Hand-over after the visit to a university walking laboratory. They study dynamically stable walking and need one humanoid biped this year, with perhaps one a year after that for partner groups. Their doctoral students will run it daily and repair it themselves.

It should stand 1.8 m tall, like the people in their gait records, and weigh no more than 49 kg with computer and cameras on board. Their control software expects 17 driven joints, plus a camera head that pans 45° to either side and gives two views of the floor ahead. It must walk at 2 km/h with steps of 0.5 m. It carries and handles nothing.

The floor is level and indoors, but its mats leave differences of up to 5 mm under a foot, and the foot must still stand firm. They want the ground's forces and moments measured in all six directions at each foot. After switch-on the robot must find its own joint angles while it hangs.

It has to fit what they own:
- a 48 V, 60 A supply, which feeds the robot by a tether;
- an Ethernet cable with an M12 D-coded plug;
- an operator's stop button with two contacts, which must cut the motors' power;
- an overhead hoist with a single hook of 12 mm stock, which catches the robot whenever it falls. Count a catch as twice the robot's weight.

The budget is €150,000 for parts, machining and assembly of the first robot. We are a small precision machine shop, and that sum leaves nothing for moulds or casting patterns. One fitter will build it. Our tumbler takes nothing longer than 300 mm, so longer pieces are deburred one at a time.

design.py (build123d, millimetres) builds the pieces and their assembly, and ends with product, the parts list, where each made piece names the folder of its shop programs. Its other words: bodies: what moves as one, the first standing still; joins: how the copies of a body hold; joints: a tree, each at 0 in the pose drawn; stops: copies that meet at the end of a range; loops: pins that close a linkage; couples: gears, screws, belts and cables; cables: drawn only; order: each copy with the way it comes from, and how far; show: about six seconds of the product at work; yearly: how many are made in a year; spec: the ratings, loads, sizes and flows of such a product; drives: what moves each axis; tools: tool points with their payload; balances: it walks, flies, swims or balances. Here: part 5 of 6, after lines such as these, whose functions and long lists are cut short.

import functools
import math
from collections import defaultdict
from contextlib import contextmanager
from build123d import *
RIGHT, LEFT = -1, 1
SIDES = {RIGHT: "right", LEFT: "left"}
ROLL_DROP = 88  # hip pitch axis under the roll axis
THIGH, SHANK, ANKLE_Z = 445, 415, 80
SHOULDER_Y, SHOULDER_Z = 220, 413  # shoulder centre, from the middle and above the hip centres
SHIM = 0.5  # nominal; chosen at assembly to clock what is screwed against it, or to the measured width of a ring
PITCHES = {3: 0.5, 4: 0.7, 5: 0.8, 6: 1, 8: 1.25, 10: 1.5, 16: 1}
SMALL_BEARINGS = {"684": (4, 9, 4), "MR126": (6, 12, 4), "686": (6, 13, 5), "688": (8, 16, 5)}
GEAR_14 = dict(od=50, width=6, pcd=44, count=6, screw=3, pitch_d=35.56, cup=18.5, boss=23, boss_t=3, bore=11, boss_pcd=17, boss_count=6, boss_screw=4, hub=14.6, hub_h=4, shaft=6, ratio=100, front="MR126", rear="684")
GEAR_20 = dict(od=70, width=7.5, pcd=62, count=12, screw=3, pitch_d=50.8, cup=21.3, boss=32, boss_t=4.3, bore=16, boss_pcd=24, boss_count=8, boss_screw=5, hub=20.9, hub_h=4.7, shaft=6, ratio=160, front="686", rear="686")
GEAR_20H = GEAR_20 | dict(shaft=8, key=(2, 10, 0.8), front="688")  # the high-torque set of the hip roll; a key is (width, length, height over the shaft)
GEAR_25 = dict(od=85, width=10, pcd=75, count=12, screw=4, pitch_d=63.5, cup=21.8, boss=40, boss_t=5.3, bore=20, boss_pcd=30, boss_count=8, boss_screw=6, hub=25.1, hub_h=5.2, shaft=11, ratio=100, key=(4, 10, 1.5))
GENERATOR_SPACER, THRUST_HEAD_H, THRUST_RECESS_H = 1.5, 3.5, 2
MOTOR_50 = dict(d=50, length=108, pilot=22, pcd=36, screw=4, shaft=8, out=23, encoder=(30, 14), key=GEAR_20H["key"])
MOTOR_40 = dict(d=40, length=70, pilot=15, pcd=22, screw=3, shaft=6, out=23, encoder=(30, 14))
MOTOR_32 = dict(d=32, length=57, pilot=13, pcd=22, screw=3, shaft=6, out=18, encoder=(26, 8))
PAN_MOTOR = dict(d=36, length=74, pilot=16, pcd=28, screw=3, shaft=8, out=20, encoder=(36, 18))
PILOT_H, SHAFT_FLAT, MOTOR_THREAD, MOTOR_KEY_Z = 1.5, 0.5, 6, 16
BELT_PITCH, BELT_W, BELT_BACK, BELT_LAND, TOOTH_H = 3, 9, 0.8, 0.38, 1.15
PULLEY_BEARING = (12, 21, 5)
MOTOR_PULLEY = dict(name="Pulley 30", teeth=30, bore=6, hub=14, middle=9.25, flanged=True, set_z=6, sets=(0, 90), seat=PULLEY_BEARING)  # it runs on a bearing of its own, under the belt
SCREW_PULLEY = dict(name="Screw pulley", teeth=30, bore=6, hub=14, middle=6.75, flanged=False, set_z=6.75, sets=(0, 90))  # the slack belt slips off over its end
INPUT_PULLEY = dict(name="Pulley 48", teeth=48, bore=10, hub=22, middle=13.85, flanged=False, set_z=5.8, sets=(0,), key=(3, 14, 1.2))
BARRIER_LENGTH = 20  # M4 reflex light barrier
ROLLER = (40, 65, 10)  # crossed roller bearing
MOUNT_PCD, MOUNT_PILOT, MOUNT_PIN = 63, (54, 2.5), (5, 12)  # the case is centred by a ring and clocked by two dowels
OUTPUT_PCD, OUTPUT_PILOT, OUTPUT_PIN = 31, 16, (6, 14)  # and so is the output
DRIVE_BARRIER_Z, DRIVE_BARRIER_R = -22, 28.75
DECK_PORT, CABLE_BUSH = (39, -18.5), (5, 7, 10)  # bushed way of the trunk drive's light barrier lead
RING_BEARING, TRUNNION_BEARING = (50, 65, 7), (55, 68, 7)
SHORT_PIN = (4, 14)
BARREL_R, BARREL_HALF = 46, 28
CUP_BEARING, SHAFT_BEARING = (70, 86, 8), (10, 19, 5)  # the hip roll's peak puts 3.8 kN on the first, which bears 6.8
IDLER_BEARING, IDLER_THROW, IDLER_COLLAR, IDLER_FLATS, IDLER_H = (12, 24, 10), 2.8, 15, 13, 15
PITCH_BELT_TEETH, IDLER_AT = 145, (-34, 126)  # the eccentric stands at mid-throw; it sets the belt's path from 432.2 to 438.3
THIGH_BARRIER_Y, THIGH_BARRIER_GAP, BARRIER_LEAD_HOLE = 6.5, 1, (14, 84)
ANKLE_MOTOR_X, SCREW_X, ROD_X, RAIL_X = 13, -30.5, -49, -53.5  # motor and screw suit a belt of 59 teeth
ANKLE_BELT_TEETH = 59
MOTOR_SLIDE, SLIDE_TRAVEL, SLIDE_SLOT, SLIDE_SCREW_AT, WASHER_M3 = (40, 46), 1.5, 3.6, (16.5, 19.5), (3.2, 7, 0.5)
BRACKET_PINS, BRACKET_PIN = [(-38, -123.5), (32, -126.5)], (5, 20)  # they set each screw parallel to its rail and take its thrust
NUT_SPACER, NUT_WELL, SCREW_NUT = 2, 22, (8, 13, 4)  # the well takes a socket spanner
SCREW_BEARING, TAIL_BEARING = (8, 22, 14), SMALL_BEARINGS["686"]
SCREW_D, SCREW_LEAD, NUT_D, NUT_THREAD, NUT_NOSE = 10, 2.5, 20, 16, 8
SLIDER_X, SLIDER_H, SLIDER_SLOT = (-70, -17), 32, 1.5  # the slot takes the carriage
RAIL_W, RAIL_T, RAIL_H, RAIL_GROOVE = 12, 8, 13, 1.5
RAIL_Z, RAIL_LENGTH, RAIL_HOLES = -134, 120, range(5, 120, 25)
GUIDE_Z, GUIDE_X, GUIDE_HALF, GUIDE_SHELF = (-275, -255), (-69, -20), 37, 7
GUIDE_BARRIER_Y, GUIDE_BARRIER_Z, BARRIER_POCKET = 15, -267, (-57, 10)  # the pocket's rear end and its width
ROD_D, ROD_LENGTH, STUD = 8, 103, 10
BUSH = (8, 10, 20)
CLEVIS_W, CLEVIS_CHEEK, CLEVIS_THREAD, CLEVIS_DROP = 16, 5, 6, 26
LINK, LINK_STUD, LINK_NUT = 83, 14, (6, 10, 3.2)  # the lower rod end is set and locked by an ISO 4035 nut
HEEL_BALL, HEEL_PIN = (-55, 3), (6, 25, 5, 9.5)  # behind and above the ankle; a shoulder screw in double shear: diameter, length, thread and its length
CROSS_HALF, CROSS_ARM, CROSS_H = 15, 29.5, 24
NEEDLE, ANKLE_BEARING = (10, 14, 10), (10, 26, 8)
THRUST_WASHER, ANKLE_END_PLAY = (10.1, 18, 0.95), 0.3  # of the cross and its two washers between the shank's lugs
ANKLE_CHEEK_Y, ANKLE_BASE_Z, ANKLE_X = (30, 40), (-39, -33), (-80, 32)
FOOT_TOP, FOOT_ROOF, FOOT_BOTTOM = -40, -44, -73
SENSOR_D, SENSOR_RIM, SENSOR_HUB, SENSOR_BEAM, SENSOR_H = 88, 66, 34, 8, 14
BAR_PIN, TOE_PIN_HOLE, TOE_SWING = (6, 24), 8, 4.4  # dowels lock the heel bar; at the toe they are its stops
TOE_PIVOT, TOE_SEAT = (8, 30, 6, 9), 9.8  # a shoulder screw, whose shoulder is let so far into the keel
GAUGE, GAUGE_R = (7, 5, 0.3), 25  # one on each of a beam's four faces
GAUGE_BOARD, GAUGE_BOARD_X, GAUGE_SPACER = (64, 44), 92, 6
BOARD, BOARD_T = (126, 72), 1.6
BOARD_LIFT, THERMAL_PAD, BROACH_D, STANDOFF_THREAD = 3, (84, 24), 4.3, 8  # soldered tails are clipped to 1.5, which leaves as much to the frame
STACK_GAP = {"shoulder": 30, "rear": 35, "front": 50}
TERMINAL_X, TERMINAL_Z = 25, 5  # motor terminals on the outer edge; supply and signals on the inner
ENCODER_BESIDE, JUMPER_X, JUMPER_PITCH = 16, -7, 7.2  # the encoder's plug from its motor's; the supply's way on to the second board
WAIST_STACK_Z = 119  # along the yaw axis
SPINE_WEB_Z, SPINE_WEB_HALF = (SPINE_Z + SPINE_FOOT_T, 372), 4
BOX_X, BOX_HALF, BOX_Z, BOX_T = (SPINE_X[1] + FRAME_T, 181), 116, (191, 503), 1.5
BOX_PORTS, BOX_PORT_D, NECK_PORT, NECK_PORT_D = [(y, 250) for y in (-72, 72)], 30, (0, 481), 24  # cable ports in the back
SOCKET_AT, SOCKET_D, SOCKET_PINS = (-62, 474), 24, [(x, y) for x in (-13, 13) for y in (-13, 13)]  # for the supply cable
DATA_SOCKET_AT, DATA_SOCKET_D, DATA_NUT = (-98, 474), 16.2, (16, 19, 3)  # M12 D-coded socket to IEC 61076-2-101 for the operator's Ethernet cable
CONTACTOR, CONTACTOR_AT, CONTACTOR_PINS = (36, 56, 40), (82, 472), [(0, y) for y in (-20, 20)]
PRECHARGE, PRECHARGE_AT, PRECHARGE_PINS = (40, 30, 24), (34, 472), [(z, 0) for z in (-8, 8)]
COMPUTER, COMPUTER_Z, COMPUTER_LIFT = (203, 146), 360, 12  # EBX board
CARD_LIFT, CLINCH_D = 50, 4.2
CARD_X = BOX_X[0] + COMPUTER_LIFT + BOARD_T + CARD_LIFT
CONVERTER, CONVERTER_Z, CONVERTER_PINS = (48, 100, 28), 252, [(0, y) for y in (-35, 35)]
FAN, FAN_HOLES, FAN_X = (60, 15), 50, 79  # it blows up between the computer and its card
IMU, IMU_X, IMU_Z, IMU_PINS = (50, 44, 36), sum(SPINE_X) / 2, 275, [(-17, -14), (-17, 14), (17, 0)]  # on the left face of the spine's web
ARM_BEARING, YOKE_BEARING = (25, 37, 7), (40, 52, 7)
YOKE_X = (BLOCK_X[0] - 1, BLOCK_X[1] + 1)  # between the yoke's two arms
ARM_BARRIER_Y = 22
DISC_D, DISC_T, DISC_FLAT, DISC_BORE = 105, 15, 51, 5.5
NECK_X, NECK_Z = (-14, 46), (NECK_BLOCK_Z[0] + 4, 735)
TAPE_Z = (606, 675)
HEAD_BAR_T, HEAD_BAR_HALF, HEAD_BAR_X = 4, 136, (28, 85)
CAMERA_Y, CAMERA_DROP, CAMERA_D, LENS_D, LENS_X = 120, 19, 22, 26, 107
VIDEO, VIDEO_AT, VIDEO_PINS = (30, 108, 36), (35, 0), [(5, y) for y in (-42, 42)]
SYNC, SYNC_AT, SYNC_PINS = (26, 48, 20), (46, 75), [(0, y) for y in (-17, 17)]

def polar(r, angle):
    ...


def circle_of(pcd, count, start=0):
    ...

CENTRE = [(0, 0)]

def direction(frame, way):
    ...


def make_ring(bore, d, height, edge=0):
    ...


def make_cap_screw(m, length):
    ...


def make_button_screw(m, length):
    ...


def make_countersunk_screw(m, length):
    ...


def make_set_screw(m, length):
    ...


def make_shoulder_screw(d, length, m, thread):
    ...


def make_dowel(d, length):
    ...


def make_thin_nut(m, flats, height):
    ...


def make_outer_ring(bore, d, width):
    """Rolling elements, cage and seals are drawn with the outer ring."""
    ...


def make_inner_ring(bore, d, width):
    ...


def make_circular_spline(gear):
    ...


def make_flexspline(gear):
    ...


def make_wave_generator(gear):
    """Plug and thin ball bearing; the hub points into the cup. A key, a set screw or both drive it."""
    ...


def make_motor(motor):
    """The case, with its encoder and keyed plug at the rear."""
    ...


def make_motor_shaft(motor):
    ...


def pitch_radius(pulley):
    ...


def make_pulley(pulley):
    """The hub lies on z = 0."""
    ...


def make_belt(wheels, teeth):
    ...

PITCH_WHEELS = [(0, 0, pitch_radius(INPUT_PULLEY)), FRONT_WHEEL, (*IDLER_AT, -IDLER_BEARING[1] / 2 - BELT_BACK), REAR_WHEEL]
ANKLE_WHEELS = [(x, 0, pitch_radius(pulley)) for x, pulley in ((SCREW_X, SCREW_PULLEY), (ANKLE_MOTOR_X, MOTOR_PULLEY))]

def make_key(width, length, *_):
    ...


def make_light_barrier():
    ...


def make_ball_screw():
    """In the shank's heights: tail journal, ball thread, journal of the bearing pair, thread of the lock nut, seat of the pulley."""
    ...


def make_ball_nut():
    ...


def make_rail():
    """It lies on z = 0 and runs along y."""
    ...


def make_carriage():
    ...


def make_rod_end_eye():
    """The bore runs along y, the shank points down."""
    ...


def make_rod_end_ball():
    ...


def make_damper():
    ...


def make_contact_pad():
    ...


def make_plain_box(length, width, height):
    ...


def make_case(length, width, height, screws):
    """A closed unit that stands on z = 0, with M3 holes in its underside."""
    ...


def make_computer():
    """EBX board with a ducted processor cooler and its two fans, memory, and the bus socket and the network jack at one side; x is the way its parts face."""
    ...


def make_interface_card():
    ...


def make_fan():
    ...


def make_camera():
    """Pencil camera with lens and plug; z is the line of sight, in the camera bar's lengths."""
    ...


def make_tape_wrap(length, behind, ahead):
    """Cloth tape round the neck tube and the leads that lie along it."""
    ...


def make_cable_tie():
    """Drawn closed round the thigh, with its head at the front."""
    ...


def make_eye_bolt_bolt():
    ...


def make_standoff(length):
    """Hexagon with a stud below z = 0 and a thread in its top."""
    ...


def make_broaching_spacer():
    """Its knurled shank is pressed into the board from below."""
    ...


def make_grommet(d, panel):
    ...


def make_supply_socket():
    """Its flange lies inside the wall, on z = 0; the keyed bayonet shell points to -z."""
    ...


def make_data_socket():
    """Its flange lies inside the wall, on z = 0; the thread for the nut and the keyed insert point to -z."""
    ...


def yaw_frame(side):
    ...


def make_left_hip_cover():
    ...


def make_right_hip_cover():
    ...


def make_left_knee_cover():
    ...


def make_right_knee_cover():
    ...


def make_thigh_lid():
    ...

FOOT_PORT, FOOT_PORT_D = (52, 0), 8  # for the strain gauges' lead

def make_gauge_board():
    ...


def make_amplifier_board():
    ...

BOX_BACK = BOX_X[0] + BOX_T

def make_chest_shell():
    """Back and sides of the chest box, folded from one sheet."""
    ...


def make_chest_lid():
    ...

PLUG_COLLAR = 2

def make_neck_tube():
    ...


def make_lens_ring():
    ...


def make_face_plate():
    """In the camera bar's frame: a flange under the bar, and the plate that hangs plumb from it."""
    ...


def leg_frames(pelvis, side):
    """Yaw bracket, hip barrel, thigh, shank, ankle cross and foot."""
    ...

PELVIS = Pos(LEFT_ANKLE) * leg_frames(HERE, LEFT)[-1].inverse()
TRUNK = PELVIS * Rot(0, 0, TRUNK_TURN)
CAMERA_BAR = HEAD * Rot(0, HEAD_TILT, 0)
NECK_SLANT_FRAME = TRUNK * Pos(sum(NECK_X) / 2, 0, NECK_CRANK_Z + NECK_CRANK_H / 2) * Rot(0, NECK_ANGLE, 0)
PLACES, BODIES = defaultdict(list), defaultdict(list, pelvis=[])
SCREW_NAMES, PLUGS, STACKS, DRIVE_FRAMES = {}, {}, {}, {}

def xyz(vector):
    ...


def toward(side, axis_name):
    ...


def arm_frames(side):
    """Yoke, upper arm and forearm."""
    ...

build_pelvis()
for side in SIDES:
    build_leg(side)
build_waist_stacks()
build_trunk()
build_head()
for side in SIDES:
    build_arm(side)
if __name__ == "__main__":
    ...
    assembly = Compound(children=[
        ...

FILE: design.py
        *[place * piece for piece in [make_left_hip_cover()] for place in PLACES["Left hip cover"]],  # Left hip cover
        *[place * piece for piece in [make_left_knee_cover()] for place in PLACES["Left knee cover"]],  # Left knee cover
        *[place * piece for piece in [make_right_hip_cover()] for place in PLACES["Right hip cover"]],  # Right hip cover
        *[place * piece for piece in [make_right_knee_cover()] for place in PLACES["Right knee cover"]],  # Right knee cover
        *[place * piece for piece in [make_amplifier_board()] for place in PLACES["Amplifier board"]],  # Amplifier board
        *[place * piece for piece in [make_gauge_board()] for place in PLACES["Gauge board"]],  # Gauge board
        *[place * piece for piece in [make_thigh_lid()] for place in PLACES["Thigh lid"]],  # Thigh lid
        *[place * piece for piece in [make_chest_shell()] for place in PLACES["Chest shell"]],  # Chest shell
        *[place * piece for piece in [make_chest_lid()] for place in PLACES["Chest lid"]],  # Chest lid
        *[place * piece for piece in [make_face_plate()] for place in PLACES["Face plate"]],  # Face plate
        *[place * piece for piece in [make_neck_tube()] for place in PLACES["Neck tube"]],  # Neck tube
        *[place * piece for piece in [make_lens_ring()] for place in PLACES["Lens ring"]],  # Lens ring
        *[place * piece for piece in [make_circular_spline(GEAR_14)] for place in PLACES["Circular spline 14"]],  # Circular spline 14
        *[place * piece for piece in [make_flexspline(GEAR_14)] for place in PLACES["Flexspline 14"]],  # Flexspline 14
        *[place * piece for piece in [make_wave_generator(GEAR_14)] for place in PLACES["Wave generator 14"]],  # Wave generator 14
        *[place * piece for piece in [make_circular_spline(GEAR_20)] for place in PLACES["Circular spline 20"]],  # Circular spline 20
        *[place * piece for piece in [make_flexspline(GEAR_20)] for place in PLACES["Flexspline 20"]],  # Flexspline 20
        *[place * piece for piece in [make_wave_generator(GEAR_20)] for place in PLACES["Wave generator 20"]],  # Wave generator 20
        *[place * piece for piece in [make_circular_spline(GEAR_20H)] for place in PLACES["Circular spline 20H"]],  # Circular spline 20H
        *[place * piece for piece in [make_flexspline(GEAR_20H)] for place in PLACES["Flexspline 20H"]],  # Flexspline 20H
        *[place * piece for piece in [make_wave_generator(GEAR_20H)] for place in PLACES["Wave generator 20H"]],  # Wave generator 20H
        *[place * piece for piece in [make_circular_spline(GEAR_25)] for place in PLACES["Circular spline 25"]],  # Circular spline 25
        *[place * piece for piece in [make_flexspline(GEAR_25)] for place in PLACES["Flexspline 25"]],  # Flexspline 25
        *[place * piece for piece in [make_wave_generator(GEAR_25)] for place in PLACES["Wave generator 25"]],  # Wave generator 25
        *[place * piece for piece in [make_outer_ring(*ROLLER)] for place in PLACES["Crossed roller bearing outer ring"]],  # Crossed roller bearing outer ring
        *[place * piece for piece in [make_inner_ring(*ROLLER)] for place in PLACES["Crossed roller bearing inner ring"]],  # Crossed roller bearing inner ring
        *[place * piece for piece in [make_outer_ring(*CUP_BEARING)] for place in PLACES["Bearing 70x86 outer ring"]],  # Bearing 70x86 outer ring
        *[place * piece for piece in [make_inner_ring(*CUP_BEARING)] for place in PLACES["Bearing 70x86 inner ring"]],  # Bearing 70x86 inner ring
        *[place * piece for piece in [make_outer_ring(*RING_BEARING)] for place in PLACES["Bearing 50x65 outer ring"]],  # Bearing 50x65 outer ring
        *[place * piece for piece in [make_inner_ring(*RING_BEARING)] for place in PLACES["Bearing 50x65 inner ring"]],  # Bearing 50x65 inner ring
        *[place * piece for piece in [make_outer_ring(*TRUNNION_BEARING)] for place in PLACES["Bearing 55x68 outer ring"]],  # Bearing 55x68 outer ring
        *[place * piece for piece in [make_inner_ring(*TRUNNION_BEARING)] for place in PLACES["Bearing 55x68 inner ring"]],  # Bearing 55x68 inner ring
        *[place * piece for piece in [make_outer_ring(*YOKE_BEARING)] for place in PLACES["Bearing 40x52 outer ring"]],  # Bearing 40x52 outer ring
        *[place * piece for piece in [make_inner_ring(*YOKE_BEARING)] for place in PLACES["Bearing 40x52 inner ring"]],  # Bearing 40x52 inner ring
        *[place * piece for piece in [make_outer_ring(*SCREW_BEARING)] for place in PLACES["Screw bearing pair outer ring"]],  # Screw bearing pair outer ring
        *[place * piece for piece in [make_inner_ring(*SCREW_BEARING)] for place in PLACES["Screw bearing pair inner ring"]],  # Screw bearing pair inner ring
        *[place * piece for piece in [make_outer_ring(*SHAFT_BEARING)] for place in PLACES["Bearing 6800 outer ring"]],  # Bearing 6800 outer ring
        *[place * piece for piece in [make_inner_ring(*SHAFT_BEARING)] for place in PLACES["Bearing 6800 inner ring"]],  # Bearing 6800 inner ring
        *[place * piece for piece in [make_outer_ring(*PULLEY_BEARING)] for place in PLACES["Bearing 6801 outer ring"]],  # Bearing 6801 outer ring
        *[place * piece for piece in [make_inner_ring(*PULLEY_BEARING)] for place in PLACES["Bearing 6801 inner ring"]],  # Bearing 6801 inner ring
        *[place * piece for piece in [make_outer_ring(*IDLER_BEARING)] for place in PLACES["Idler bearing outer ring"]],  # Idler bearing outer ring
        *[place * piece for piece in [make_inner_ring(*IDLER_BEARING)] for place in PLACES["Idler bearing inner ring"]],  # Idler bearing inner ring
        *[place * piece for piece in [make_outer_ring(*ARM_BEARING)] for place in PLACES["Bearing 6805 outer ring"]],  # Bearing 6805 outer ring
        *[place * piece for piece in [make_inner_ring(*ARM_BEARING)] for place in PLACES["Bearing 6805 inner ring"]],  # Bearing 6805 inner ring
        *[place * piece for piece in [make_outer_ring(*ANKLE_BEARING)] for place in PLACES["Bearing 6000 outer ring"]],  # Bearing 6000 outer ring
        *[place * piece for piece in [make_inner_ring(*ANKLE_BEARING)] for place in PLACES["Bearing 6000 inner ring"]],  # Bearing 6000 inner ring
        *[place * piece for piece in [make_outer_ring(*TAIL_BEARING)] for place in PLACES["Bearing 686 outer ring"]],  # Bearing 686 outer ring
        *[place * piece for piece in [make_inner_ring(*TAIL_BEARING)] for place in PLACES["Bearing 686 inner ring"]],  # Bearing 686 inner ring
        *[place * piece for piece in [make_outer_ring(*SMALL_BEARINGS["684"])] for place in PLACES["Bearing 684 outer ring"]],  # Bearing 684 outer ring
        *[place * piece for piece in [make_inner_ring(*SMALL_BEARINGS["684"])] for place in PLACES["Bearing 684 inner ring"]],  # Bearing 684 inner ring
        *[place * piece for piece in [make_outer_ring(*SMALL_BEARINGS["688"])] for place in PLACES["Bearing 688 outer ring"]],  # Bearing 688 outer ring
        *[place * piece for piece in [make_inner_ring(*SMALL_BEARINGS["688"])] for place in PLACES["Bearing 688 inner ring"]],  # Bearing 688 inner ring
        *[place * piece for piece in [make_outer_ring(*SMALL_BEARINGS["MR126"])] for place in PLACES["Bearing MR126 outer ring"]],  # Bearing MR126 outer ring
        *[place * piece for piece in [make_inner_ring(*SMALL_BEARINGS["MR126"])] for place in PLACES["Bearing MR126 inner ring"]],  # Bearing MR126 inner ring
        *[place * piece for piece in [make_motor(MOTOR_50)] for place in PLACES["Motor 50"]],  # Motor 50
        *[place * piece for piece in [make_motor_shaft(MOTOR_50)] for place in PLACES["Motor 50 shaft"]],  # Motor 50 shaft
        *[place * piece for piece in [make_motor(MOTOR_40)] for place in PLACES["Motor 40"]],  # Motor 40
        *[place * piece for piece in [make_motor_shaft(MOTOR_40)] for place in PLACES["Motor 40 shaft"]],  # Motor 40 shaft
        *[place * piece for piece in [make_motor(MOTOR_32)] for place in PLACES["Motor 32"]],  # Motor 32
        *[place * piece for piece in [make_motor_shaft(MOTOR_32)] for place in PLACES["Motor 32 shaft"]],  # Motor 32 shaft
        *[place * piece for piece in [make_motor(PAN_MOTOR)] for place in PLACES["Pan motor"]],  # Pan motor
        *[place * piece for piece in [make_motor_shaft(PAN_MOTOR)] for place in PLACES["Pan motor shaft"]],  # Pan motor shaft
        *[place * piece for piece in [make_pulley(SCREW_PULLEY)] for place in PLACES["Screw pulley"]],  # Screw pulley
        *[place * piece for piece in [make_pulley(MOTOR_PULLEY)] for place in PLACES["Pulley 30"]],  # Pulley 30
        *[place * piece for piece in [make_pulley(INPUT_PULLEY)] for place in PLACES["Pulley 48"]],  # Pulley 48

        *[place * piece for piece in [make_belt(PITCH_WHEELS, PITCH_BELT_TEETH)] for place in PLACES["Belt 435"]],  # Belt 435
        *[place * piece for piece in [make_belt(ANKLE_WHEELS, ANKLE_BELT_TEETH)] for place in PLACES["Belt 177"]],  # Belt 177
        *[place * piece for piece in [make_key(*GEAR_20H["key"])] for place in PLACES["Key 2x10"]],  # Key 2x10
        *[place * piece for piece in [make_key(*INPUT_PULLEY["key"])] for place in PLACES["Key 3x14"]],  # Key 3x14
        *[place * piece for piece in [make_key(*GEAR_25["key"])] for place in PLACES["Key 4x10"]],  # Key 4x10
        *[place * piece for piece in [make_light_barrier()] for place in PLACES["Light barrier"]],  # Light barrier
        *[place * piece for piece in [make_ball_screw()] for place in PLACES["Ball screw"]],  # Ball screw
        *[place * piece for piece in [make_ball_nut()] for place in PLACES["Ball nut"]],  # Ball nut
        *[place * piece for piece in [make_thin_nut(*SCREW_NUT)] for place in PLACES["Lock nut M8"]],  # Lock nut M8
        *[place * piece for piece in [make_ring(8.05, 12, NUT_SPACER)] for place in PLACES["Nut spacer"]],  # Nut spacer
        *[place * piece for piece in [make_thin_nut(*LINK_NUT)] for place in PLACES["Lock nut M6"]],  # Lock nut M6
        *[place * piece for piece in [make_ring(6.1, 12, SHIM)] for place in PLACES["Shim 6"]],  # Shim 6
        *[place * piece for piece in [make_ring(10.1, 16, SHIM)] for place in PLACES["Shim 10"]],  # Shim 10
        *[place * piece for piece in [make_ring(40.1, 47, SHIM)] for place in PLACES["Shim 40"]],  # Shim 40
        *[place * piece for piece in [make_ring(6.05, 7.8, GENERATOR_SPACER)] for place in PLACES["Generator spacer 6"]],  # Generator spacer 6
        *[place * piece for piece in [make_ring(8.05, 10, GENERATOR_SPACER)] for place in PLACES["Generator spacer 8"]],  # Generator spacer 8
        *[place * piece for piece in [make_ring(*WASHER_M3)] for place in PLACES["Washer M3"]],  # Washer M3
        *[place * piece for piece in [make_rail()] for place in PLACES["Rail"]],  # Rail
        *[place * piece for piece in [make_carriage()] for place in PLACES["Carriage"]],  # Carriage
        *[place * piece for piece in [make_rod_end_eye()] for place in PLACES["Rod end eye"]],  # Rod end eye
        *[place * piece for piece in [make_rod_end_ball()] for place in PLACES["Rod end ball"]],  # Rod end ball
        *[place * piece for piece in [make_ring(BUSH[0], BUSH[1] + 0.03, BUSH[2])] for place in PLACES["Bush"]],  # Bush
        *[place * piece for piece in [make_ring(NEEDLE[0] + 0.03, NEEDLE[1] + 0.03, NEEDLE[2])] for place in PLACES["Needle bearing"]],  # Needle bearing
        *[place * piece for piece in [make_ring(*THRUST_WASHER)] for place in PLACES["Thrust washer"]],  # Thrust washer
        *[place * piece for piece in [make_ring(10.1, 14, ANKLE_CHEEK_Y[1] - ANKLE_BEARING[2] - CROSS_ARM)] for place in PLACES["Ankle spacer"]],  # Ankle spacer
        *[place * piece for piece in [make_shoulder_screw(*HEEL_PIN)] for place in PLACES["Shoulder screw 6"]],  # Shoulder screw 6
        *[place * piece for piece in [make_shoulder_screw(*TOE_PIVOT)] for place in PLACES["Shoulder screw 8"]],  # Shoulder screw 8
        *[place * piece for piece in [make_shoulder_screw(10, 16, 8, 10)] for place in PLACES["Shoulder screw 10"]],  # Shoulder screw 10
        *[place * piece for piece in [make_dowel(*SHORT_PIN)] for place in PLACES["Dowel 4x14"]],  # Dowel 4x14
        *[place * piece for piece in [make_dowel(4, 24)] for place in PLACES["Dowel 4x24"]],  # Dowel 4x24
        *[place * piece for piece in [make_dowel(4, 30)] for place in PLACES["Dowel 4x30"]],  # Dowel 4x30
        *[place * piece for piece in [make_dowel(*MOUNT_PIN)] for place in PLACES["Dowel 5x12"]],  # Dowel 5x12
        *[place * piece for piece in [make_dowel(*BRACKET_PIN)] for place in PLACES["Dowel 5x20"]],  # Dowel 5x20
        *[place * piece for piece in [make_dowel(*OUTPUT_PIN)] for place in PLACES["Dowel 6x14"]],  # Dowel 6x14
        *[place * piece for piece in [make_dowel(*BAR_PIN)] for place in PLACES["Dowel 6x24"]],  # Dowel 6x24
        *[place * piece for piece in [make_eye_bolt_bolt()] for place in PLACES["Eye bolt"]],  # Eye bolt
        *[place * piece for piece in [make_dowel(NEEDLE[0] - 0.01, 55)] for place in PLACES["Ankle pin"]],  # Ankle pin
        *[place * piece for piece in [make_damper()] for place in PLACES["Damper"]],  # Damper
        *[place * piece for piece in [make_contact_pad()] for place in PLACES["Contact pad"]],  # Contact pad
        *[place * piece for piece in [make_plain_box(*GAUGE)] for place in PLACES["Strain gauge"]],  # Strain gauge
        *[place * piece for piece in [make_broaching_spacer()] for place in PLACES["Broaching spacer"]],  # Broaching spacer
        *[place * piece for piece in [make_ring(3.2, 6, 6)] for place in PLACES["Spacer 6"]],  # Spacer 6
        *[place * piece for piece in [make_standoff(STACK_GAP["shoulder"])] for place in PLACES["Standoff 30"]],  # Standoff 30
        *[place * piece for piece in [make_standoff(STACK_GAP["rear"])] for place in PLACES["Standoff 35"]],  # Standoff 35
        *[place * piece for piece in [make_standoff(STACK_GAP["front"])] for place in PLACES["Standoff 50"]],  # Standoff 50
        *[place * piece for piece in [make_plain_box(*THERMAL_PAD, BOARD_LIFT)] for place in PLACES["Thermal pad"]],  # Thermal pad
        *[place * piece for piece in [make_ring(3, CLINCH_D, COMPUTER_LIFT)] for place in PLACES["Clinch standoff"]],  # Clinch standoff
        *[place * piece for piece in [make_computer()] for place in PLACES["Computer"]],  # Computer
        *[place * piece for piece in [make_interface_card()] for place in PLACES["Interface card"]],  # Interface card
        *[place * piece for piece in [make_fan()] for place in PLACES["Fan"]],  # Fan
        *[place * piece for piece in [make_case(*CONVERTER, CONVERTER_PINS)] for place in PLACES["Converter"]],  # Converter
        *[place * piece for piece in [make_case(*CONTACTOR, CONTACTOR_PINS)] for place in PLACES["Contactor"]],  # Contactor
        *[place * piece for piece in [make_supply_socket()] for place in PLACES["Supply socket"]],  # Supply socket
        *[place * piece for piece in [make_case(*PRECHARGE, PRECHARGE_PINS)] for place in PLACES["Precharge unit"]],  # Precharge unit
        *[place * piece for piece in [make_data_socket()] for place in PLACES["Data socket"]],  # Data socket
        *[place * piece for piece in [make_thin_nut(*DATA_NUT)] for place in PLACES["Data socket nut"]],  # Data socket nut
        *[place * piece for piece in [make_grommet(BOX_PORT_D, BOX_T)] for place in PLACES["Grommet 30"]],  # Grommet 30
        *[place * piece for piece in [make_grommet(NECK_PORT_D, BOX_T)] for place in PLACES["Grommet 24"]],  # Grommet 24
        *[place * piece for piece in [make_grommet(FOOT_PORT_D, FOOT_TOP - FOOT_ROOF)] for place in PLACES["Grommet 8"]],  # Grommet 8
        *[place * piece for piece in [make_ring(CABLE_BUSH[0], CABLE_BUSH[1] - 0.1, CABLE_BUSH[2])] for place in PLACES["Cable bush"]],  # Cable bush
        *[place * piece for piece in [make_case(*IMU, IMU_PINS)] for place in PLACES["Attitude sensor"]],  # Attitude sensor
        *[place * piece for piece in [make_case(*VIDEO, VIDEO_PINS)] for place in PLACES["Video unit"]],  # Video unit
        *[place * piece for piece in [make_case(*SYNC, SYNC_PINS)] for place in PLACES["Sync unit"]],  # Sync unit
        *[place * piece for piece in [make_camera()] for place in PLACES["Camera"]],  # Camera
        *[place * piece for piece in [make_tape_wrap(48, 12, 14)] for place in PLACES["Wide tape"]],  # Wide tape
        *[place * piece for piece in [make_tape_wrap(16, 12, 0)] for place in PLACES["Narrow tape"]],  # Narrow tape
        *[place * piece for piece in [make_cable_tie()] for place in PLACES["Cable tie"]],  # Cable tie
        *[place * piece for piece in [make_button_screw(3, 6)] for place in PLACES["Button screw M3x6"]],  # Button screw M3x6
        *[place * piece for piece in [make_button_screw(3, 8)] for place in PLACES["Button screw M3x8"]],  # Button screw M3x8
        *[place * piece for piece in [make_button_screw(4, 6)] for place in PLACES["Button screw M4x6"]],  # Button screw M4x6
        *[place * piece for piece in [make_button_screw(4, 12)] for place in PLACES["Button screw M4x12"]],  # Button screw M4x12
        *[place * piece for piece in [make_cap_screw(3, 8)] for place in PLACES["Cap screw M3x8"]],  # Cap screw M3x8
        *[place * piece for piece in [make_cap_screw(3, 10)] for place in PLACES["Cap screw M3x10"]],  # Cap screw M3x10
        *[place * piece for piece in [make_cap_screw(3, 12)] for place in PLACES["Cap screw M3x12"]],  # Cap screw M3x12
        *[place * piece for piece in [make_cap_screw(3, 18)] for place in PLACES["Cap screw M3x18"]],  # Cap screw M3x18
        *[place * piece for piece in [make_cap_screw(3, 20)] for place in PLACES["Cap screw M3x20"]],  # Cap screw M3x20
        *[place * piece for piece in [make_cap_screw(3, 25)] for place in PLACES["Cap screw M3x25"]],  # Cap screw M3x25
        *[place * piece for piece in [make_cap_screw(3, 30)] for place in PLACES["Cap screw M3x30"]],  # Cap screw M3x30
        *[place * piece for piece in [make_cap_screw(3, 50)] for place in PLACES["Cap screw M3x50"]],  # Cap screw M3x50
        *[place * piece for piece in [make_cap_screw(4, 10)] for place in PLACES["Cap screw M4x10"]],  # Cap screw M4x10
        *[place * piece for piece in [make_cap_screw(4, 12)] for place in PLACES["Cap screw M4x12"]],  # Cap screw M4x12
        *[place * piece for piece in [make_cap_screw(4, 16)] for place in PLACES["Cap screw M4x16"]],  # Cap screw M4x16
        *[place * piece for piece in [make_cap_screw(4, 20)] for place in PLACES["Cap screw M4x20"]],  # Cap screw M4x20
        *[place * piece for piece in [make_cap_screw(4, 35)] for place in PLACES["Cap screw M4x35"]],  # Cap screw M4x35
        *[place * piece for piece in [make_cap_screw(5, 12)] for place in PLACES["Cap screw M5x12"]],  # Cap screw M5x12
        *[place * piece for piece in [make_cap_screw(5, 16)] for place in PLACES["Cap screw M5x16"]],  # Cap screw M5x16
        *[place * piece for piece in [make_cap_screw(5, 18)] for place in PLACES["Cap screw M5x18"]],  # Cap screw M5x18
        *[place * piece for piece in [make_cap_screw(5, 20)] for place in PLACES["Cap screw M5x20"]],  # Cap screw M5x20
        *[place * piece for piece in [make_cap_screw(5, 40)] for place in PLACES["Cap screw M5x40"]],  # Cap screw M5x40
        *[place * piece for piece in [make_cap_screw(5, 45)] for place in PLACES["Cap screw M5x45"]],  # Cap screw M5x45
        *[place * piece for piece in [make_cap_screw(6, 16)] for place in PLACES["Cap screw M6x16"]],  # Cap screw M6x16
        *[place * piece for piece in [make_cap_screw(6, 25)] for place in PLACES["Cap screw M6x25"]],  # Cap screw M6x25
        *[place * piece for piece in [make_cap_screw(6, 30)] for place in PLACES["Cap screw M6x30"]],  # Cap screw M6x30
        *[place * piece for piece in [make_countersunk_screw(3, 8)] for place in PLACES["Countersunk screw M3x8"]],  # Countersunk screw M3x8
        *[place * piece for piece in [make_countersunk_screw(3, 10)] for place in PLACES["Countersunk screw M3x10"]],  # Countersunk screw M3x10
        *[place * piece for piece in [make_countersunk_screw(3, 12)] for place in PLACES["Countersunk screw M3x12"]],  # Countersunk screw M3x12
        *[place * piece for piece in [make_countersunk_screw(4, 10)] for place in PLACES["Countersunk screw M4x10"]],  # Countersunk screw M4x10
        *[place * piece for piece in [make_countersunk_screw(4, 12)] for place in PLACES["Countersunk screw M4x12"]],  # Countersunk screw M4x12
        *[place * piece for piece in [make_countersunk_screw(4, 16)] for place in PLACES["Countersunk screw M4x16"]],  # Countersunk screw M4x16
        *[place * piece for piece in [make_countersunk_screw(5, 16)] for place in PLACES["Countersunk screw M5x16"]],  # Countersunk screw M5x16
        *[place * piece for piece in [make_countersunk_screw(5, 20)] for place in PLACES["Countersunk screw M5x20"]],  # Countersunk screw M5x20
        *[place * piece for piece in [make_countersunk_screw(6, 10)] for place in PLACES["Countersunk screw M6x10"]],  # Countersunk screw M6x10
        *[place * piece for piece in [make_countersunk_screw(6, 16)] for place in PLACES["Countersunk screw M6x16"]],  # Countersunk screw M6x16
        *[place * piece for piece in [make_set_screw(3, 4)] for place in PLACES["Set screw M3x4"]],  # Set screw M3x4
        *[place * piece for piece in [make_set_screw(3, 6)] for place in PLACES["Set screw M3x6"]],  # Set screw M3x6
        *[place * piece for piece in [make_set_screw(3, 8)] for place in PLACES["Set screw M3x8"]],  # Set screw M3x8
        *[place * piece for piece in [make_set_screw(4, 6)] for place in PLACES["Set screw M4x6"]],  # Set screw M4x6
        *[place * piece for piece in [make_set_screw(4, 10)] for place in PLACES["Set screw M4x10"]],  # Set screw M4x10
        *[place * piece for piece in [make_set_screw(5, 10)] for place in PLACES["Set screw M5x10"]],  # Set screw M5x10
    ])


# ================================================================ cables
# 48 V, 60 A lasting, from the laboratory's supply: supply socket -> contactor and main fuse -> power unit, whose chopper burns the braking energy.
#   The precharge unit bridges the contactor with 10 ohm, fills the boards' 4800 uF at 4.8 A at most, and feeds the coil once under 3 V is left across the contacts.
#   The stop button at the operator's desk has two contacts, on the socket's signal poles. One feeds the precharge unit, and so opens its relay and the contactor;
#   the other gates the card's enable outputs, and so shuts every bridge down. The card reads the contactor's mirror contact, and enables nothing after a stop that left it shut.
# 48 V, 5 A fused, for the logic: supply socket -> the power unit's converters, past the contactor.
# 48 V, 50 A peak, slow fuse of 40 A, 2 x 4 mm2 with XT60 plugs of 60 A: power unit -> each of six amplifier stacks; two cores of 4 mm2 go on to its second board.
# 12 V 8 A: computer and fan, and through the interface card the attitude sensor, video and sync units and cameras.
# 5 V 5 A, of which 3.2 are drawn: interface card, gauge boards, and through the stacks' signal leads all encoders and light barriers, which count on through a stop.
# 24 V 2 A, behind the contactor: the card's pan bridge.
# Each amplifier board has two H-bridges, and makes the 12 V of their gates and the 5 V of their current measurement; three of the 24 bridges are spare.
#   A bridge has its own fuse of 15 A. It measures the current in the motor's lead, either way, and shuts itself off above 12 A, or 8 A with its jumper set (arm roll).
# A stack's signal lead branches to both boards. The 21 bridges take 42 of the card's 48 PWM outputs and 21 of its 24 analogue inputs, the encoders 22 of its
#   24 counters, and the light barriers and the mirror contact 18 of its 24 digital inputs; each stack has an enable output, which the card's watchdog drops if the computer hangs.
# A motor lead has 2 x 1 mm2 and the wires of that motor's encoder and of its joint's light barrier; the arm roll's barrier has a lead of its own. There are no brakes.
#   rear waist stacks: two hip and two knee motors; front waist stacks: hip yaw and hip roll, the right one also the trunk;
#   shoulder stacks: two ankle motors, shoulder pitch and arm roll; interface card: pan motor.
# CAN and 5 V: interface card -> the gauge board in each foot -> six half bridges, two on each of the sensor's beams; CAN and 12 V: card -> attitude sensor.
# Ethernet: the operator's desk -> data socket -> computer; it carries commands, programs, readings and images.
# Video: cameras -> video unit -> the interface card's frame grabber; the sync unit feeds the video unit.
CABLES = []
BLACK, GREY, ORANGE, WHITE = "black rubber", "grey rubber", "#b8642c plastic", "#d8d4c8 plastic"


def via(body, frame, side, *points):
    """Points of a cable on one link; y counts outward."""
    return [(body, (frame * Pos(x, side * y, z)).position, None) for x, y, z in points]


def end(body, frame, point, way):
    """Where a cable leaves its plug or terminal, and which way."""
    return [(body, (frame * Pos(point)).position, direction(frame, way))]


def cable(d, finish, *parts):
    stops = [stop for part in parts for stop in part]
    through = []
    for k, (body, point, way) in enumerate(stops):
        before, after = stops[max(k - 1, 0)][1], stops[min(k + 1, len(stops) - 1)][1]
        if way is None:
            way = sum(((b - a).normalized() / (b - a).length for a, b in ((before, point), (point, after)) if a != b), Vector())
        elif k:
            way = -way
        through.append([body, xyz(point), xyz(way.normalized())])
    CABLES.append({"d": d, "finish": finish, "through": through})


def plug(rotor, body, sizes=MOTOR_40, way="+x"):
    return end(body, PLUGS[f"{rotor} rotor" if rotor != "head" else rotor], (sizes["encoder"][0] / 2 + 3, 0, -sizes["length"] - sizes["encoder"][1] / 2), way)


def encoder_back(rotor, body, sizes=MOTOR_40):
    """The encoder's second socket, for the light barrier."""
    return end(body, PLUGS[f"{rotor} rotor"], (0, 0, -sizes["length"] - sizes["encoder"][1]), "-z")


def terminal(which, side, board, upper, beside=0):
    """On the outer edge of a board, the upper or the lower of two."""
    frame = STACKS[which, side][board]
    x = TERMINAL_X * (1 if (direction(frame, "+x").Z > 0) == upper else -1)
    return end("trunk" if which == "shoulder" else "pelvis", frame, (x + beside, BOARD[1] / 2, BOARD_T + TERMINAL_Z), "+y")


def board_inlet(which, side, board, x):
    return end("trunk" if which == "shoulder" else "pelvis", STACKS[which, side][board], (x, -BOARD[1] / 2, BOARD_T + TERMINAL_Z), "-y")


def barrier_lead(name, body, *route, socket=encoder_back, bend=(56, 0, -13)):
    """From a coaxial drive's light barrier along its housing; in the drive's own frame."""
    frame = DRIVE_FRAMES[name]
    cable(2, BLACK, end(body, frame, (DRIVE_BARRIER_R + BARRIER_LENGTH, 0, DRIVE_BARRIER_Z), "+x"), via(body, frame, 1, bend, *route), socket(name, body))


LANES = [(-25.5, 0), (-32.3, 3.6), (-32.3, -3.6), (-26, 7.2), (-26, -7.2)]  # of five leads in the thigh's bore
PORT_LANES = {"supply": [(-4.4, 7.6), (-8.8, 0), (-4.4, -7.6)], "signals": [(3.5, 7.6), (-0.8, 0), (3.5, -7.6)], "foot": [(7, 0)], "attitude": [(9.5, 6)]}


def in_port(lead, k=0):
    """(y, z) of a lead in a lower port of the chest."""
    return tuple(centre + shift for centre, shift in zip(BOX_PORTS[1], PORT_LANES[lead][k]))


def leg_cables(side):
    leg, wing = SIDES[side], PELVIS * yaw_frame(side)
    yaw, barrel, thigh, shank, _, foot = leg_frames(PELVIS, side)
    pelvis, trunk, winged = (functools.partial(via, body, frame, side) for body, frame in (("pelvis", PELVIS), ("trunk", TRUNK), ("pelvis", wing)))
    upper, knee, lower, sole = (functools.partial(via, f"{leg} {body}", frame, side) for body, frame in (("thigh", thigh), ("thigh", thigh * Pos(0, 0, -THIGH)), ("shank", shank), ("foot", foot)))

    def down_thigh(lane):
        x, y = LANES[lane]
        lift = x - LANES[1][0]  # the leads that lie deeper come in nearer the axis
        mouth, straight = (-44 + 0.4 * lift, y, 83 - 0.5 * lift), [(x, y, v) for v in (110, 130, 150)] + [(x + 5.5, y, v) for v in (180, 198)]
        return upper((-72, y, -42 + 1.6 * lift), *[(x, y, -v) for x, y, v in (mouth, *straight)]) + knee(*straight[::-1], mouth)

    def round_knee(y, inside):
        return knee((-84 + inside, y, 48 - inside), (-112 + inside, y, 12)) + lower((-86 + inside, y, -46 + inside), (-40, y, -68 + inside), (30, y, -68 + inside))

    for edge, lane, board, x in ((1, 3, 0, -54), (-1, 4, 1, -74)):  # ankle motors
        y, name = LANES[lane][1], f"{leg} {'outer' if edge > 0 else 'inner'} ankle"
        cable(7, BLACK, terminal("shoulder", side, board, False), trunk((x - 2, 194, 362), (x / 2 - 20, 178, 324), (x / 2 - 34, 152, 256)), pelvis((x - 58, 146, 140), (-146, 123 + 4 * edge, 40), (-138, 116 + y, -40)),
              down_thigh(lane), round_knee(y, 9), lower((56, 2 * y, -82), (60, edge * 17, -130), (58, edge * 25, -178)), plug(name, f"{leg} shank"))
        cable(4, BLACK, end(f"{leg} shank", shank, (GUIDE_X[0] + BARRIER_LENGTH, side * edge * GUIDE_BARRIER_Y, GUIDE_BARRIER_Z), "+x"),
              lower((-35, edge * 17, -277), (-28, edge * 20, -297), (-9, edge * 22, -309), (10, edge * 23, -282), (13, edge * 26, -240)), encoder_back(name, f"{leg} shank"))
    cable(6, BLACK, end("trunk", TRUNK, (CARD_X + 7, side * 74, COMPUTER_Z - 68), "-z"), trunk((98, 76, 262), (70, *in_port("foot")), (BOX_X[0], *in_port("foot")), (-20, 92, 246), (-85, 112, 212)),  # foot sensor
          pelvis((-135, 118, 135), (-166, 118, 40), (-156, 122, -45)), down_thigh(0), round_knee(LANES[0][1], 0), lower((48, 5, -74), (52, 2, -98), (50, 0, -150), (46, -8, -205), (37, -23, -235), (27, -23, -270), (24, -23, -335), (6, -37, -376)),
          sole((-8, -48, 6), (0, -48, -22), (26, -47, -32), (46, -32, -24), (50, -16, 6), (64, -5, 18), (74, 0, 2)), end(f"{leg} foot", foot, (GAUGE_BOARD_X - 18, 0, FOOT_TOP + GAUGE_SPACER + BOARD_T + 7), "+z"))
    cable(3, ORANGE, end(f"{leg} foot", foot, (GAUGE_R, SENSOR_BEAM / 2 + GAUGE[2], FOOT_ROOF - 8), "+y"),
          via(f"{leg} foot", foot, 1, (22, 15, -56), (23, 27, -62), (36, 33, -62), (49, 22, -60), (52, 8, -55), (*FOOT_PORT, -45), (*FOOT_PORT, -35), (55, 3, -20), (64, 8, -13)),
          end(f"{leg} foot", foot, (GAUGE_BOARD_X - 18, 14, FOOT_TOP + GAUGE_SPACER + BOARD_T + 7), "+z"))
    for which, lane, board, x, tail in (("front", 2, 1, -79, [(-60, -20, 46), (-56, -42, 38), (-32, -49, 60)]), ("rear", 1, 0, -54, [(-74, -4, 50), (-94, -26, 46), (-92, -46, 70)])):  # knee motors
        y = LANES[lane][1]
        cable(7, BLACK, terminal("rear", side, board, True), winged((x - 18, 62 + 9 * (1 - board), 138), (-132, 52 + 9 * (1 - board), 105)), pelvis((-157, 134 + y, 40), (-148, 115 + y, -44)),
              down_thigh(lane), knee(*tail), plug(f"{leg} knee {which}", f"{leg} thigh"))
    for which, board, x, tail in (("front", 1, -79, [(-90, -26, -24), (-52, -46, -48), (-26, -49, -72)]), ("rear", 0, -54, [(-102, -34, -34), (-92, -47, -70)])):  # hip motors
        cable(7, BLACK, terminal("rear", side, board, False), winged((x - 16, 60 + 9 * (1 - board), 86), (-118, 48 + 10 * (1 - board), 52 - 8 * (1 - board))),
              pelvis((-168, 104 + 9 * (1 - board), 8 - 8 * (1 - board)), (-158 - 6 * (1 - board), 96, -48)), upper(*tail), plug(f"{leg} hip {which}", f"{leg} thigh"))
    for joint, route, frame, sign in (("hip", upper, thigh, -1), ("knee", knee, thigh * Pos(0, 0, -THIGH), 1)):
        x, v = BARRIER_LEAD_HOLE
        cable(1.6, BLACK, end(f"{leg} thigh", frame, (0, side * THIGH_BARRIER_Y, sign * (BARREL_R + THIGH_BARRIER_GAP + BARRIER_LENGTH)), toward(sign, "z")),
              route((4, 3, sign * 78), (x - 2, -7, sign * v), (x, -17, sign * v), (x, -27, sign * v), (11, -52, sign * 90), (5, -65, sign * 102)), encoder_back(f"{leg} {joint} front", f"{leg} thigh"))
    cable(6, BLACK, terminal("front", side, 0, True), winged((50, 58, 147), (33, 52, 160), (32, 28, 178)), plug(f"{leg} yaw", "pelvis"))
    cable(6, BLACK, terminal("front", side, 0, False), winged((66, 60, 80), (78, 64, 48)), via(f"{leg} hip barrel", barrel, side, (90, 40, ROLL_DROP + 24)), plug(f"{leg} roll", f"{leg} hip barrel", MOTOR_50))
    barrier_lead(f"{leg} yaw", "pelvis", (46, 0, 22), (30, -16 * side, 50), (16, -25 * side, 84), socket=plug)  # stays under the turning chest
    frame = DRIVE_FRAMES[f"{leg} roll"]
    cable(2, BLACK, end(f"{leg} hip barrel", frame, (DRIVE_BARRIER_R + BARRIER_LENGTH, 0, DRIVE_BARRIER_Z), "+x"),
          via(f"{leg} hip barrel", barrel, side, (-60, 10, 32), (-46, 30, 50), (-18, 38, 66), (25, 38, 64), (50, 35, 63), (84, 24, 70), (106, 11, 80)), encoder_back(f"{leg} roll", f"{leg} hip barrel", MOTOR_50))


def trunk_cables(side):
    name, (yoke, arm, _) = SIDES[side], arm_frames(side)
    pelvis, trunk, yoked = (functools.partial(via, body, frame, side) for body, frame in (("pelvis", PELVIS), ("trunk", TRUNK), (f"{name} yoke", yoke)))
    port_z = BOX_PORTS[1][1]
    for k, which in enumerate(("shoulder", "rear", "front")):
        for x, d, finish, inner in ((-TERMINAL_X, 8, BLACK, True), (TERMINAL_X, 6, GREY if k < 2 else BLACK, False)):  # supply, then signals
            y, z = in_port("supply" if inner else "signals", k)
            inlet = board_inlet(which, side, 0, x)
            local = (TRUNK.inverse() * Pos(inlet[0][1])).position
            lane = 9 * (not inner)
            start = (end("trunk", TRUNK, (BOX_BACK + CONVERTER[2], side * 11, port_z + 9 * (1 - k)), "+x") + trunk((94, (11 + y) / 2, z), (66, y, z)) if inner
                     else end("trunk", TRUNK, (CARD_X + 7, side * (42 + 10 * k), COMPUTER_Z - 68), "-z") + trunk((99, 54 + 7 * k, z + 14), (70, y, z)))
            if which == "shoulder":
                route = trunk((-5, y, z + 8), (-48, 58 + lane, 300), (-58, 66 + lane / 2 - 10 * (local.Z > SHOULDER_Z), local.Z - 34))
            elif which == "rear":
                route = trunk((-5, y - 2, z - 2), (-52, 44 + lane, 222)) + pelvis((-60 - lane, 10 + lane / 2, local.Z + 34))
            else:
                route = trunk((14 - lane, y - 2, z - 14), (16 - lane, 52 + lane, 206)) + pelvis((38, 34 - lane / 2, 178 - lane), *[(56, 17, 152)] * (inner and local.Z < WAIST_STACK_Z), (56 + lane, 11, local.Z + 22))
            cable(d, finish, start, trunk((BOX_X[0], y, z)), route, inlet)
        between = functools.partial(via, inlet[0][0], STACKS[which, side][0], 1)
        edge, middle = -BOARD[1] / 2, BOARD_T + STACK_GAP[which] / 2
        for shift, finish in ((-JUMPER_PITCH / 2, BLACK), (JUMPER_PITCH / 2, ORANGE)):
            cable(4, finish, board_inlet(which, side, 0, JUMPER_X + shift), between(((JUMPER_X + TERMINAL_X) / 2 + shift, edge - 20, middle)), board_inlet(which, side, 1, -TERMINAL_X - shift))
        cable(3, WHITE, board_inlet(which, side, 0, TERMINAL_X + 6), between((18, edge - 11, middle - 5), (-18, edge - 11, middle + 5)), board_inlet(which, side, 1, TERMINAL_X + 6))
    cable(6, BLACK, terminal("shoulder", side, 0, True), trunk((-54, 193, 460), (-32, 180, 488), (-12, 110, 484), (-2, 52, 462)), plug(f"{name} shoulder", "trunk"))
    cable(4, ORANGE, terminal("shoulder", side, 1, True), trunk((-72, 192, 462), (-50, 190, 496), (0, 160, 490), (48, 150, 462)), yoked((75, -54, 24)), plug(f"{name} arm", f"{name} arm", MOTOR_32))
    slack = [(-86, 208, 404), (-105, 208, 422), (-94, 198, 448)] if side == RIGHT else [(-84, 198, 440)]  # the right plug lies higher, so its lead has a loop for the arm's forward swing
    cable(2, BLACK, end(f"{name} yoke", yoke, (YOKE_X[0] - BARRIER_LENGTH, -side * ARM_BARRIER_Y, 0), "-x"), yoked((-64, -18, 2)), trunk(*slack), terminal("shoulder", side, 1, True, ENCODER_BESIDE))
    barrier_lead(f"{name} shoulder", "trunk", (46, 0, 22), (30, 0, 50), (21, 0, 92), (9, 0, 107))
    bar = functools.partial(via, "head", CAMERA_BAR, side)
    cable(6, BLACK, end("head", CAMERA_BAR, (-62, side * CAMERA_Y, -CAMERA_DROP), "-x"), bar((-96, 126, -38), (-130, 152, -92), (-128, 166, -136), (-92, 142, -118), (-44, 90, -56), (-6, 48, -26)),
          end("head", CAMERA_BAR, (VIDEO_AT[0] - VIDEO[0] / 2, side * 42, -22), "-x"))


def middle_cables():
    trunk, pelvis, bar = (functools.partial(via, body, frame, 1) for body, frame in (("trunk", TRUNK), ("pelvis", PELVIS), ("head", CAMERA_BAR)))
    at = lambda point, way: end("trunk", TRUNK, point, way)
    unit_x, card_top, slant = BOX_BACK + CONVERTER[2], COMPUTER_Z + 68, NECK_SLANT_FRAME
    poles_x, (poles_y, poles_z) = BOX_BACK + CONTACTOR[2], CONTACTOR_AT
    cable(6, BLACK, terminal("front", RIGHT, 1, False), pelvis((96, -152, 84), (92, -140, 48), (82, -85, 37), (44, -30, 42)), plug("trunk", "pelvis"))
    port = (-DECK_PORT[1], -DECK_PORT[0])  # in the trunk drive's frame
    barrier_lead("trunk", "pelvis", (46, -14, -6), (32, -33, -2), (*port, 10), (*port, 34), (8, -32, 64), (0, -24, 100), (0, -9, 112), bend=(51, -7, -20))
    cable(10, BLACK, at((BOX_BACK + 18, *SOCKET_AT), "+x"), trunk((100, -42, 474), (124, 18, 473), (108, 73, 472)), at((poles_x, poles_y - 4, poles_z), "+x"))
    cable(10, BLACK, at((poles_x, poles_y + 14, poles_z), "+x"), trunk((120, 96, 462), (140, 78, 400), (140, 30, 300), (112, 4, 256)), at((unit_x, 0, CONVERTER_Z), "+x"))
    cable(5, BLACK, at((BOX_BACK + 18, SOCKET_AT[0], SOCKET_AT[1] - 7), "+x"), trunk((112, -62, 460), (140, -50, 400), (140, -24, 290), (112, -4, 240)), at((unit_x, 0, CONVERTER_Z - 16), "+x"))
    relay_x, (relay_y, relay_z) = BOX_BACK + PRECHARGE[2], PRECHARGE_AT
    cable(4, ORANGE, at((relay_x, relay_y + 4, relay_z + 12), "+x"), trunk((86, 44, 484), (93, 56, 484)), at((poles_x, poles_y - 16, poles_z + 12), "+x"))  # to both main terminals and the coil
    cable(3, WHITE, at((BOX_BACK + 18, SOCKET_AT[0], SOCKET_AT[1] + 7), "+x"), trunk((80, -48, 486), (88, -10, 487), (80, 22, 485)), at((relay_x, relay_y - 6, relay_z + 12), "+x"))  # the stop button's first contact
    cable(3, WHITE, at((BOX_BACK + 18, SOCKET_AT[0] + 6, SOCKET_AT[1] - 5), "+x"), trunk((80, -44, 461), (102, -26, 450)), at((CARD_X + 7, -23, card_top), "+z"))  # its second
    cable(3, WHITE, at((poles_x, poles_y - 16, poles_z - 12), "+x"), trunk((96, 54, 457), (106, 28, 448)), at((CARD_X + 7, 22, card_top), "+z"))  # mirror contact
    cable(5, GREY, at((BOX_BACK + 9, *DATA_SOCKET_AT), "+x"), trunk((68, -94, 468), (66, -87, 453)), at((BOX_X[0] + COMPUTER_LIFT + 8, -84, COMPUTER_Z + COMPUTER[1] / 2), "+z"))
    cable(3, ORANGE, at((unit_x, 0, CONVERTER_Z + 16), "+x"), trunk((98, 0, 271)), at((CARD_X + 7, 0, COMPUTER_Z - 68), "-z"))
    cable(6, ORANGE, at((54, 20, CONVERTER_Z + CONVERTER[0] / 2), "+z"), at((54, 20, COMPUTER_Z - COMPUTER[1] / 2), "-z"))
    for y, finish in ((-2, ORANGE), (2, BLACK)):
        cable(1.6, finish, at((58 + y, 44, CONVERTER_Z - CONVERTER[0] / 2), "-z"), trunk((58 + y, 42, 208)), at((58 + y, FAN[0] / 2, BOX_Z[0] + 10), "+y"))
    cable(3, WHITE, at((12, SPINE_WEB_HALF + IMU[2], IMU_Z), "+y"), trunk((12, 58, 272), (20, 77, 260), (BOX_X[0], *in_port("attitude")), (70, 78, 266), (98, 34, 274)), at((CARD_X + 7, 12, COMPUTER_Z - 68), "-z"))
    for y, d, finish in ((-5, 3, ORANGE), (0, 3, WHITE), (5, 3, ORANGE)):  # pan motor and its encoder
        cable(d, finish, end("trunk", PLUGS["head"], (PAN_MOTOR["d"] / 2 + 3, y, -PAN_MOTOR["length"] - 9), "+x"), trunk((161, 13 + y, 762), (144, 26 + y / 2, 732 + y), (110, 30, 714 + y), (56, 28, 724 + y), (20, 27, 727 + y), (3 - y / 2, 10, 721 + y), (8 - y / 2, y, 704), *[(NECK_X[1] - 20, y, z + edge) for z in TAPE_Z[::-1] for edge in (8, -8)]),
              via("trunk", slant, 1, (-20, y, 22), (-20, y, -22)), trunk((-38, -10 + y, 506), (-24, -24, 484 + y), (10, -16, 481 + y), (BOX_X[0], -5, 481 + y), (84, -8 + y, 458)), at((CARD_X + 7, -12 + y, card_top), "+z"))
    cable(6, GREY, end("head", CAMERA_BAR, (VIDEO_AT[0], 0, -HEAD_BAR_T - VIDEO[2]), "-z"), trunk((128, 0, 550), (106, 0, 520), (86, 0, 545), (86, 0, 580), (70, 0, 584)),
          via("trunk", slant, 1, (21, 0, 24), (21, 0, -24)), trunk((14, 3, 500), (BOX_X[0], 4, 481), (76, 8, 462)), at((CARD_X + 7, 12, card_top), "+z"))
    cable(3, BLACK, end("head", CAMERA_BAR, (SYNC_AT[0] - SYNC[0] / 2, SYNC_AT[1], 10), "-x"), bar((14, 72, 4), (8, 66, -12), (18, 66, -26)), end("head", CAMERA_BAR, (VIDEO_AT[0], VIDEO[1] / 2, -28), "+y"))


for side in SIDES:
    leg_cables(side)
    trunk_cables(side)
middle_cables()


def made(piece, material="aluminium 7075-T6", finish="aluminium", **more):
    return {piece: {"folder": piece.lower().replace(" ", "_"), "material": material, "finish": finish, **more}}


def thread(male, d, start, end, pitch=None):
    return {"male": male, "d": d, "pitch": pitch or PITCHES[d], "from": xyz(start), "to": xyz(end)}


def tapped_in(spots, m, z0, z1):
    return [thread(False, m, (x, y, z0), (x, y, z1)) for x, y in spots]


def cross_thread(outside, bore, z, turn=0):
    return [thread(False, 3, (*polar(outside / 2, turn), z), (*polar(bore / 2, turn), z))]


def unit(piece, name, grams, finish="steel", material="steel", **more):
    return {piece: {"bought": name, "finish": finish, "material": material, "grams": grams, **more}}


def gear_set(size, gear, torque, grams, kind=""):
    name = f"strain wave reducer, lightened {'high-torque ' * bool(kind)}cup set of size {size}, {gear['ratio']} to 1, {torque} N m"
    screw = {} if gear is GEAR_25 else {"threads": cross_thread(gear["hub"], gear["shaft"], -gear["hub_h"] / 2)}
    return unit(f"Circular spline {size}{kind}", name, grams[0]) | unit(f"Flexspline {size}{kind}", name, grams[1]) | unit(f"Wave generator {size}{kind}", name, grams[2], **screw)


def rings(piece, name, outer=None, inner=None):
    if outer is None:
        return {f"{piece} {ring} ring": {"bought": name} for ring in ("outer", "inner")}
    return unit(f"{piece} outer ring", name, outer) | unit(f"{piece} inner ring", name, inner)


def motor_unit(piece, sizes, name, case, rotor):
    return unit(piece, name, case, "black paint", threads=tapped_in(circle_of(sizes["pcd"], 6), sizes["screw"], 0, -MOTOR_THREAD)) | unit(f"{piece} shaft", name, rotor)


def pulley_unit(sizes, grams, more=""):
    name = f"timing pulley HTD 3M, {sizes['teeth']} teeth, 9 mm belt, bore {sizes['bore']}{more}"
    inside = sizes["bore"] + (2 * sizes["key"][2] if "key" in sizes else 0)
    outside = sizes["hub"] if "key" in sizes else 2 * (pitch_radius(sizes) - BELT_LAND - TOOTH_H)
    return unit(sizes["name"], name, grams, "aluminium", "aluminium", threads=[hole for turn in sizes["sets"] for hole in cross_thread(outside, inside, sizes["set_z"], turn)])

def shoulder_screw_unit(d, length, m, run, grams):
    return unit(f"Shoulder screw {d}", f"shoulder screw {d} x {length}, M{m}, low head", grams, threads=[thread(True, m, (0, 0, -length), (0, 0, -length - run))])


def standoff_unit(length):
    threads = [thread(True, 3, (0, 0, 0), (0, 0, -STANDOFF_THREAD)), *tapped_in(CENTRE, 3, length, length - STANDOFF_THREAD)]
    return unit(f"Standoff {length}", f"male-female hexagon standoff M3 x {length} + {STANDOFF_THREAD}, 5.5 across flats, aluminium", round(0.07 * length, 1), "aluminium", "aluminium", threads=threads)


def boxed(piece, name, grams, pins, finish="black paint"):
    return unit(piece, name, grams, finish, "aluminium", threads=tapped_in(pins, 3, 0, 6))


ALLOY_6061, SHEET_5052, STAINLESS = "aluminium 6061-T6", "aluminium 5052-H32", "stainless steel 303"
BRIGHT_PIECES = [
    "Drive housing", "Bearing retainer", "Output hub", "Cup seat", "Motor flange", "Pelvis deck", "Yaw bracket", "Bearing arm", "Roll trunnion", "Left hip barrel", "Right hip barrel",
    "Left knee barrel", "Right knee barrel", "Spline carrier", "Fork cheek", "Input hub", "Hip belt plate", "Knee belt plate", "Thigh", "Shank", "Left screw bracket", "Right screw bracket",
    "Screw retainer", "Slider", "Rod guide", "Ankle link", "Clevis", "Ankle cross", "Ankle bracket", "Force sensor", "Keel", "Spine foot", "Spine web", "Shoulder plate", "Neck block", "Shoulder yoke",
    "Yoke arm", "Shoulder block", "Arm hub", "Arm motor flange", "Upper elbow", "Lower elbow", "Disc plug", "Head bracket", "Camera holder", "Stop ring", "Roll motor flange", "Pulley spigot",
    "Motor slide",
]
MADE = [
    *[made(piece) for piece in BRIGHT_PIECES],
    *[made(piece, ALLOY_6061) for piece in ("Pelvis plate", "Front spine plate", "Rear spine plate", "Motor can", "Upper arm tube", "Forearm tube", "Elbow sleeve", "Camera bar", "Chest end")],
    made("Foot plate", ALLOY_6061, "#5c5b58 anodised"), *[made(piece, ALLOY_6061, "#85827c anodised") for piece in ("Foot bar", "Heel bar")],
    *[made(piece, ALLOY_6061, "#303032 anodised") for piece in ("Bearing cap", "Can cap", "Pan hub", "Waist heat sink", "Shoulder heat sink")],
    *[made(piece, STAINLESS, "stainless steel") for piece in ("Cup washer 14", "Cup washer 20", "Cup washer 25", "Input shaft", "Idler eccentric", "Arm disc", "Thrust pin 14", "Thrust pin 20")],
    made("Push rod", "hardened shaft steel", "steel"),
    *[made(f"{side} {joint} cover", "PA12", "black plastic") for side in ("Left", "Right") for joint in ("hip", "knee")],
    *[made(piece, "FR4", "green plastic") for piece in ("Amplifier board", "Gauge board")],
    made("Thigh lid", SHEET_5052), made("Zero flag", SHEET_5052), made("Chest shell", SHEET_5052, "#e4e4e6 paint"), made("Chest lid", SHEET_5052, "#77736f paint"), made("Face plate", SHEET_5052, "#efeade paint"),
    made("Neck tube", "duplex stainless steel 1.4462", "stainless steel"), made("Lens ring", "acrylic", "white plastic"),
]
PLANNED_THREADS = {
    "Push rod": [thread(True, 6, (0, 0, 2), (0, 0, STUD)), thread(True, 6, (0, 0, -ROD_LENGTH - 2), (0, 0, -ROD_LENGTH - STUD))],
    "Slider": tapped_in([(ROD_X, 0)], 6, -SLIDER_H / 2, STUD + 2 - SLIDER_H / 2),
    "Clevis": tapped_in(CENTRE, 6, CLEVIS_DROP, CLEVIS_DROP - STUD - 1),
    "Disc plug": [thread(True, 10, (0, 0, PLUG_COLLAR + 3), (0, 0, PLUG_COLLAR + 18))],
    "Arm disc": [thread(False, 10, (DISC_FLAT, 0, 0), (DISC_FLAT - 20, 0, 0))],
}
BALL_SCREW, RAIL = f"ball screw {SCREW_D} x {SCREW_LEAD} with threaded nut, ends machined", f"profile rail and carriage miniature {RAIL_W}, long type, static moment 36 N m, {RAIL_LENGTH} long"
ROD_END_NAME = "rod end M6, female, wide ball, 30 degrees of tilt"
BOUGHT = [
    gear_set(14, GEAR_14, 7.8, (45, 18, 27)), gear_set(20, GEAR_20, 40, (130, 56, 84)), gear_set(20, GEAR_20H, 52, (130, 56, 84), "H"), gear_set(25, GEAR_25, 67, (210, 84, 126)),
    rings("Crossed roller bearing", "crossed roller bearing RB 4010, 40 x 65 x 10, sealed", 112, 42),
    rings("Bearing 70x86", "thin section ball bearing 70 x 86 x 8, radial, sealed, static rating 6.8 kN", 60, 38),
    rings("Bearing MR126", "miniature ball bearing MR126-2Z, 6 x 12 x 4", 1.1, 0.6),
    rings("Bearing 50x65", "deep groove ball bearing 61810-2RS, 50 x 65 x 7", 30.5, 20.7),
    rings("Bearing 55x68", "extra-slim ball bearing 6711-2RS, 55 x 68 x 7", 28, 19),
    rings("Idler bearing", "double-row ball bearing 3901-2RS, 12 x 24 x 10", 11, 6),
    rings("Bearing 40x52", "deep groove ball bearing 61808-2RS, 40 x 52 x 7", 18.6, 13.3),
    rings("Screw bearing pair", "angular contact ball bearing pair 8 x 22 x 14, preloaded", 15, 9),
    *[rings(f"Bearing {number}", f"BEARING {number}") for number in (6800, 6801, 6805, 6000, 684, 686, 688)],
    motor_unit("Motor 50", MOTOR_50, "coreless DC motor 50 x 108, 48 V 200 W, 420 mN m, keyed shaft, with 500-line encoder", 1075, 50),
    motor_unit("Motor 40", MOTOR_40, "coreless DC motor 40 x 70, 48 V 150 W, 197 mN m, with 500-line encoder", 486, 19),
    motor_unit("Motor 32", MOTOR_32, "coreless DC motor 32 x 57, 48 V 70 W, 85 mN m, with 500-line encoder", 240, 15),
    motor_unit("Pan motor", PAN_MOTOR, "planetary gear motor 36 mm, 24 V 15 W, 1.5 N m, with encoder", 315, 35),
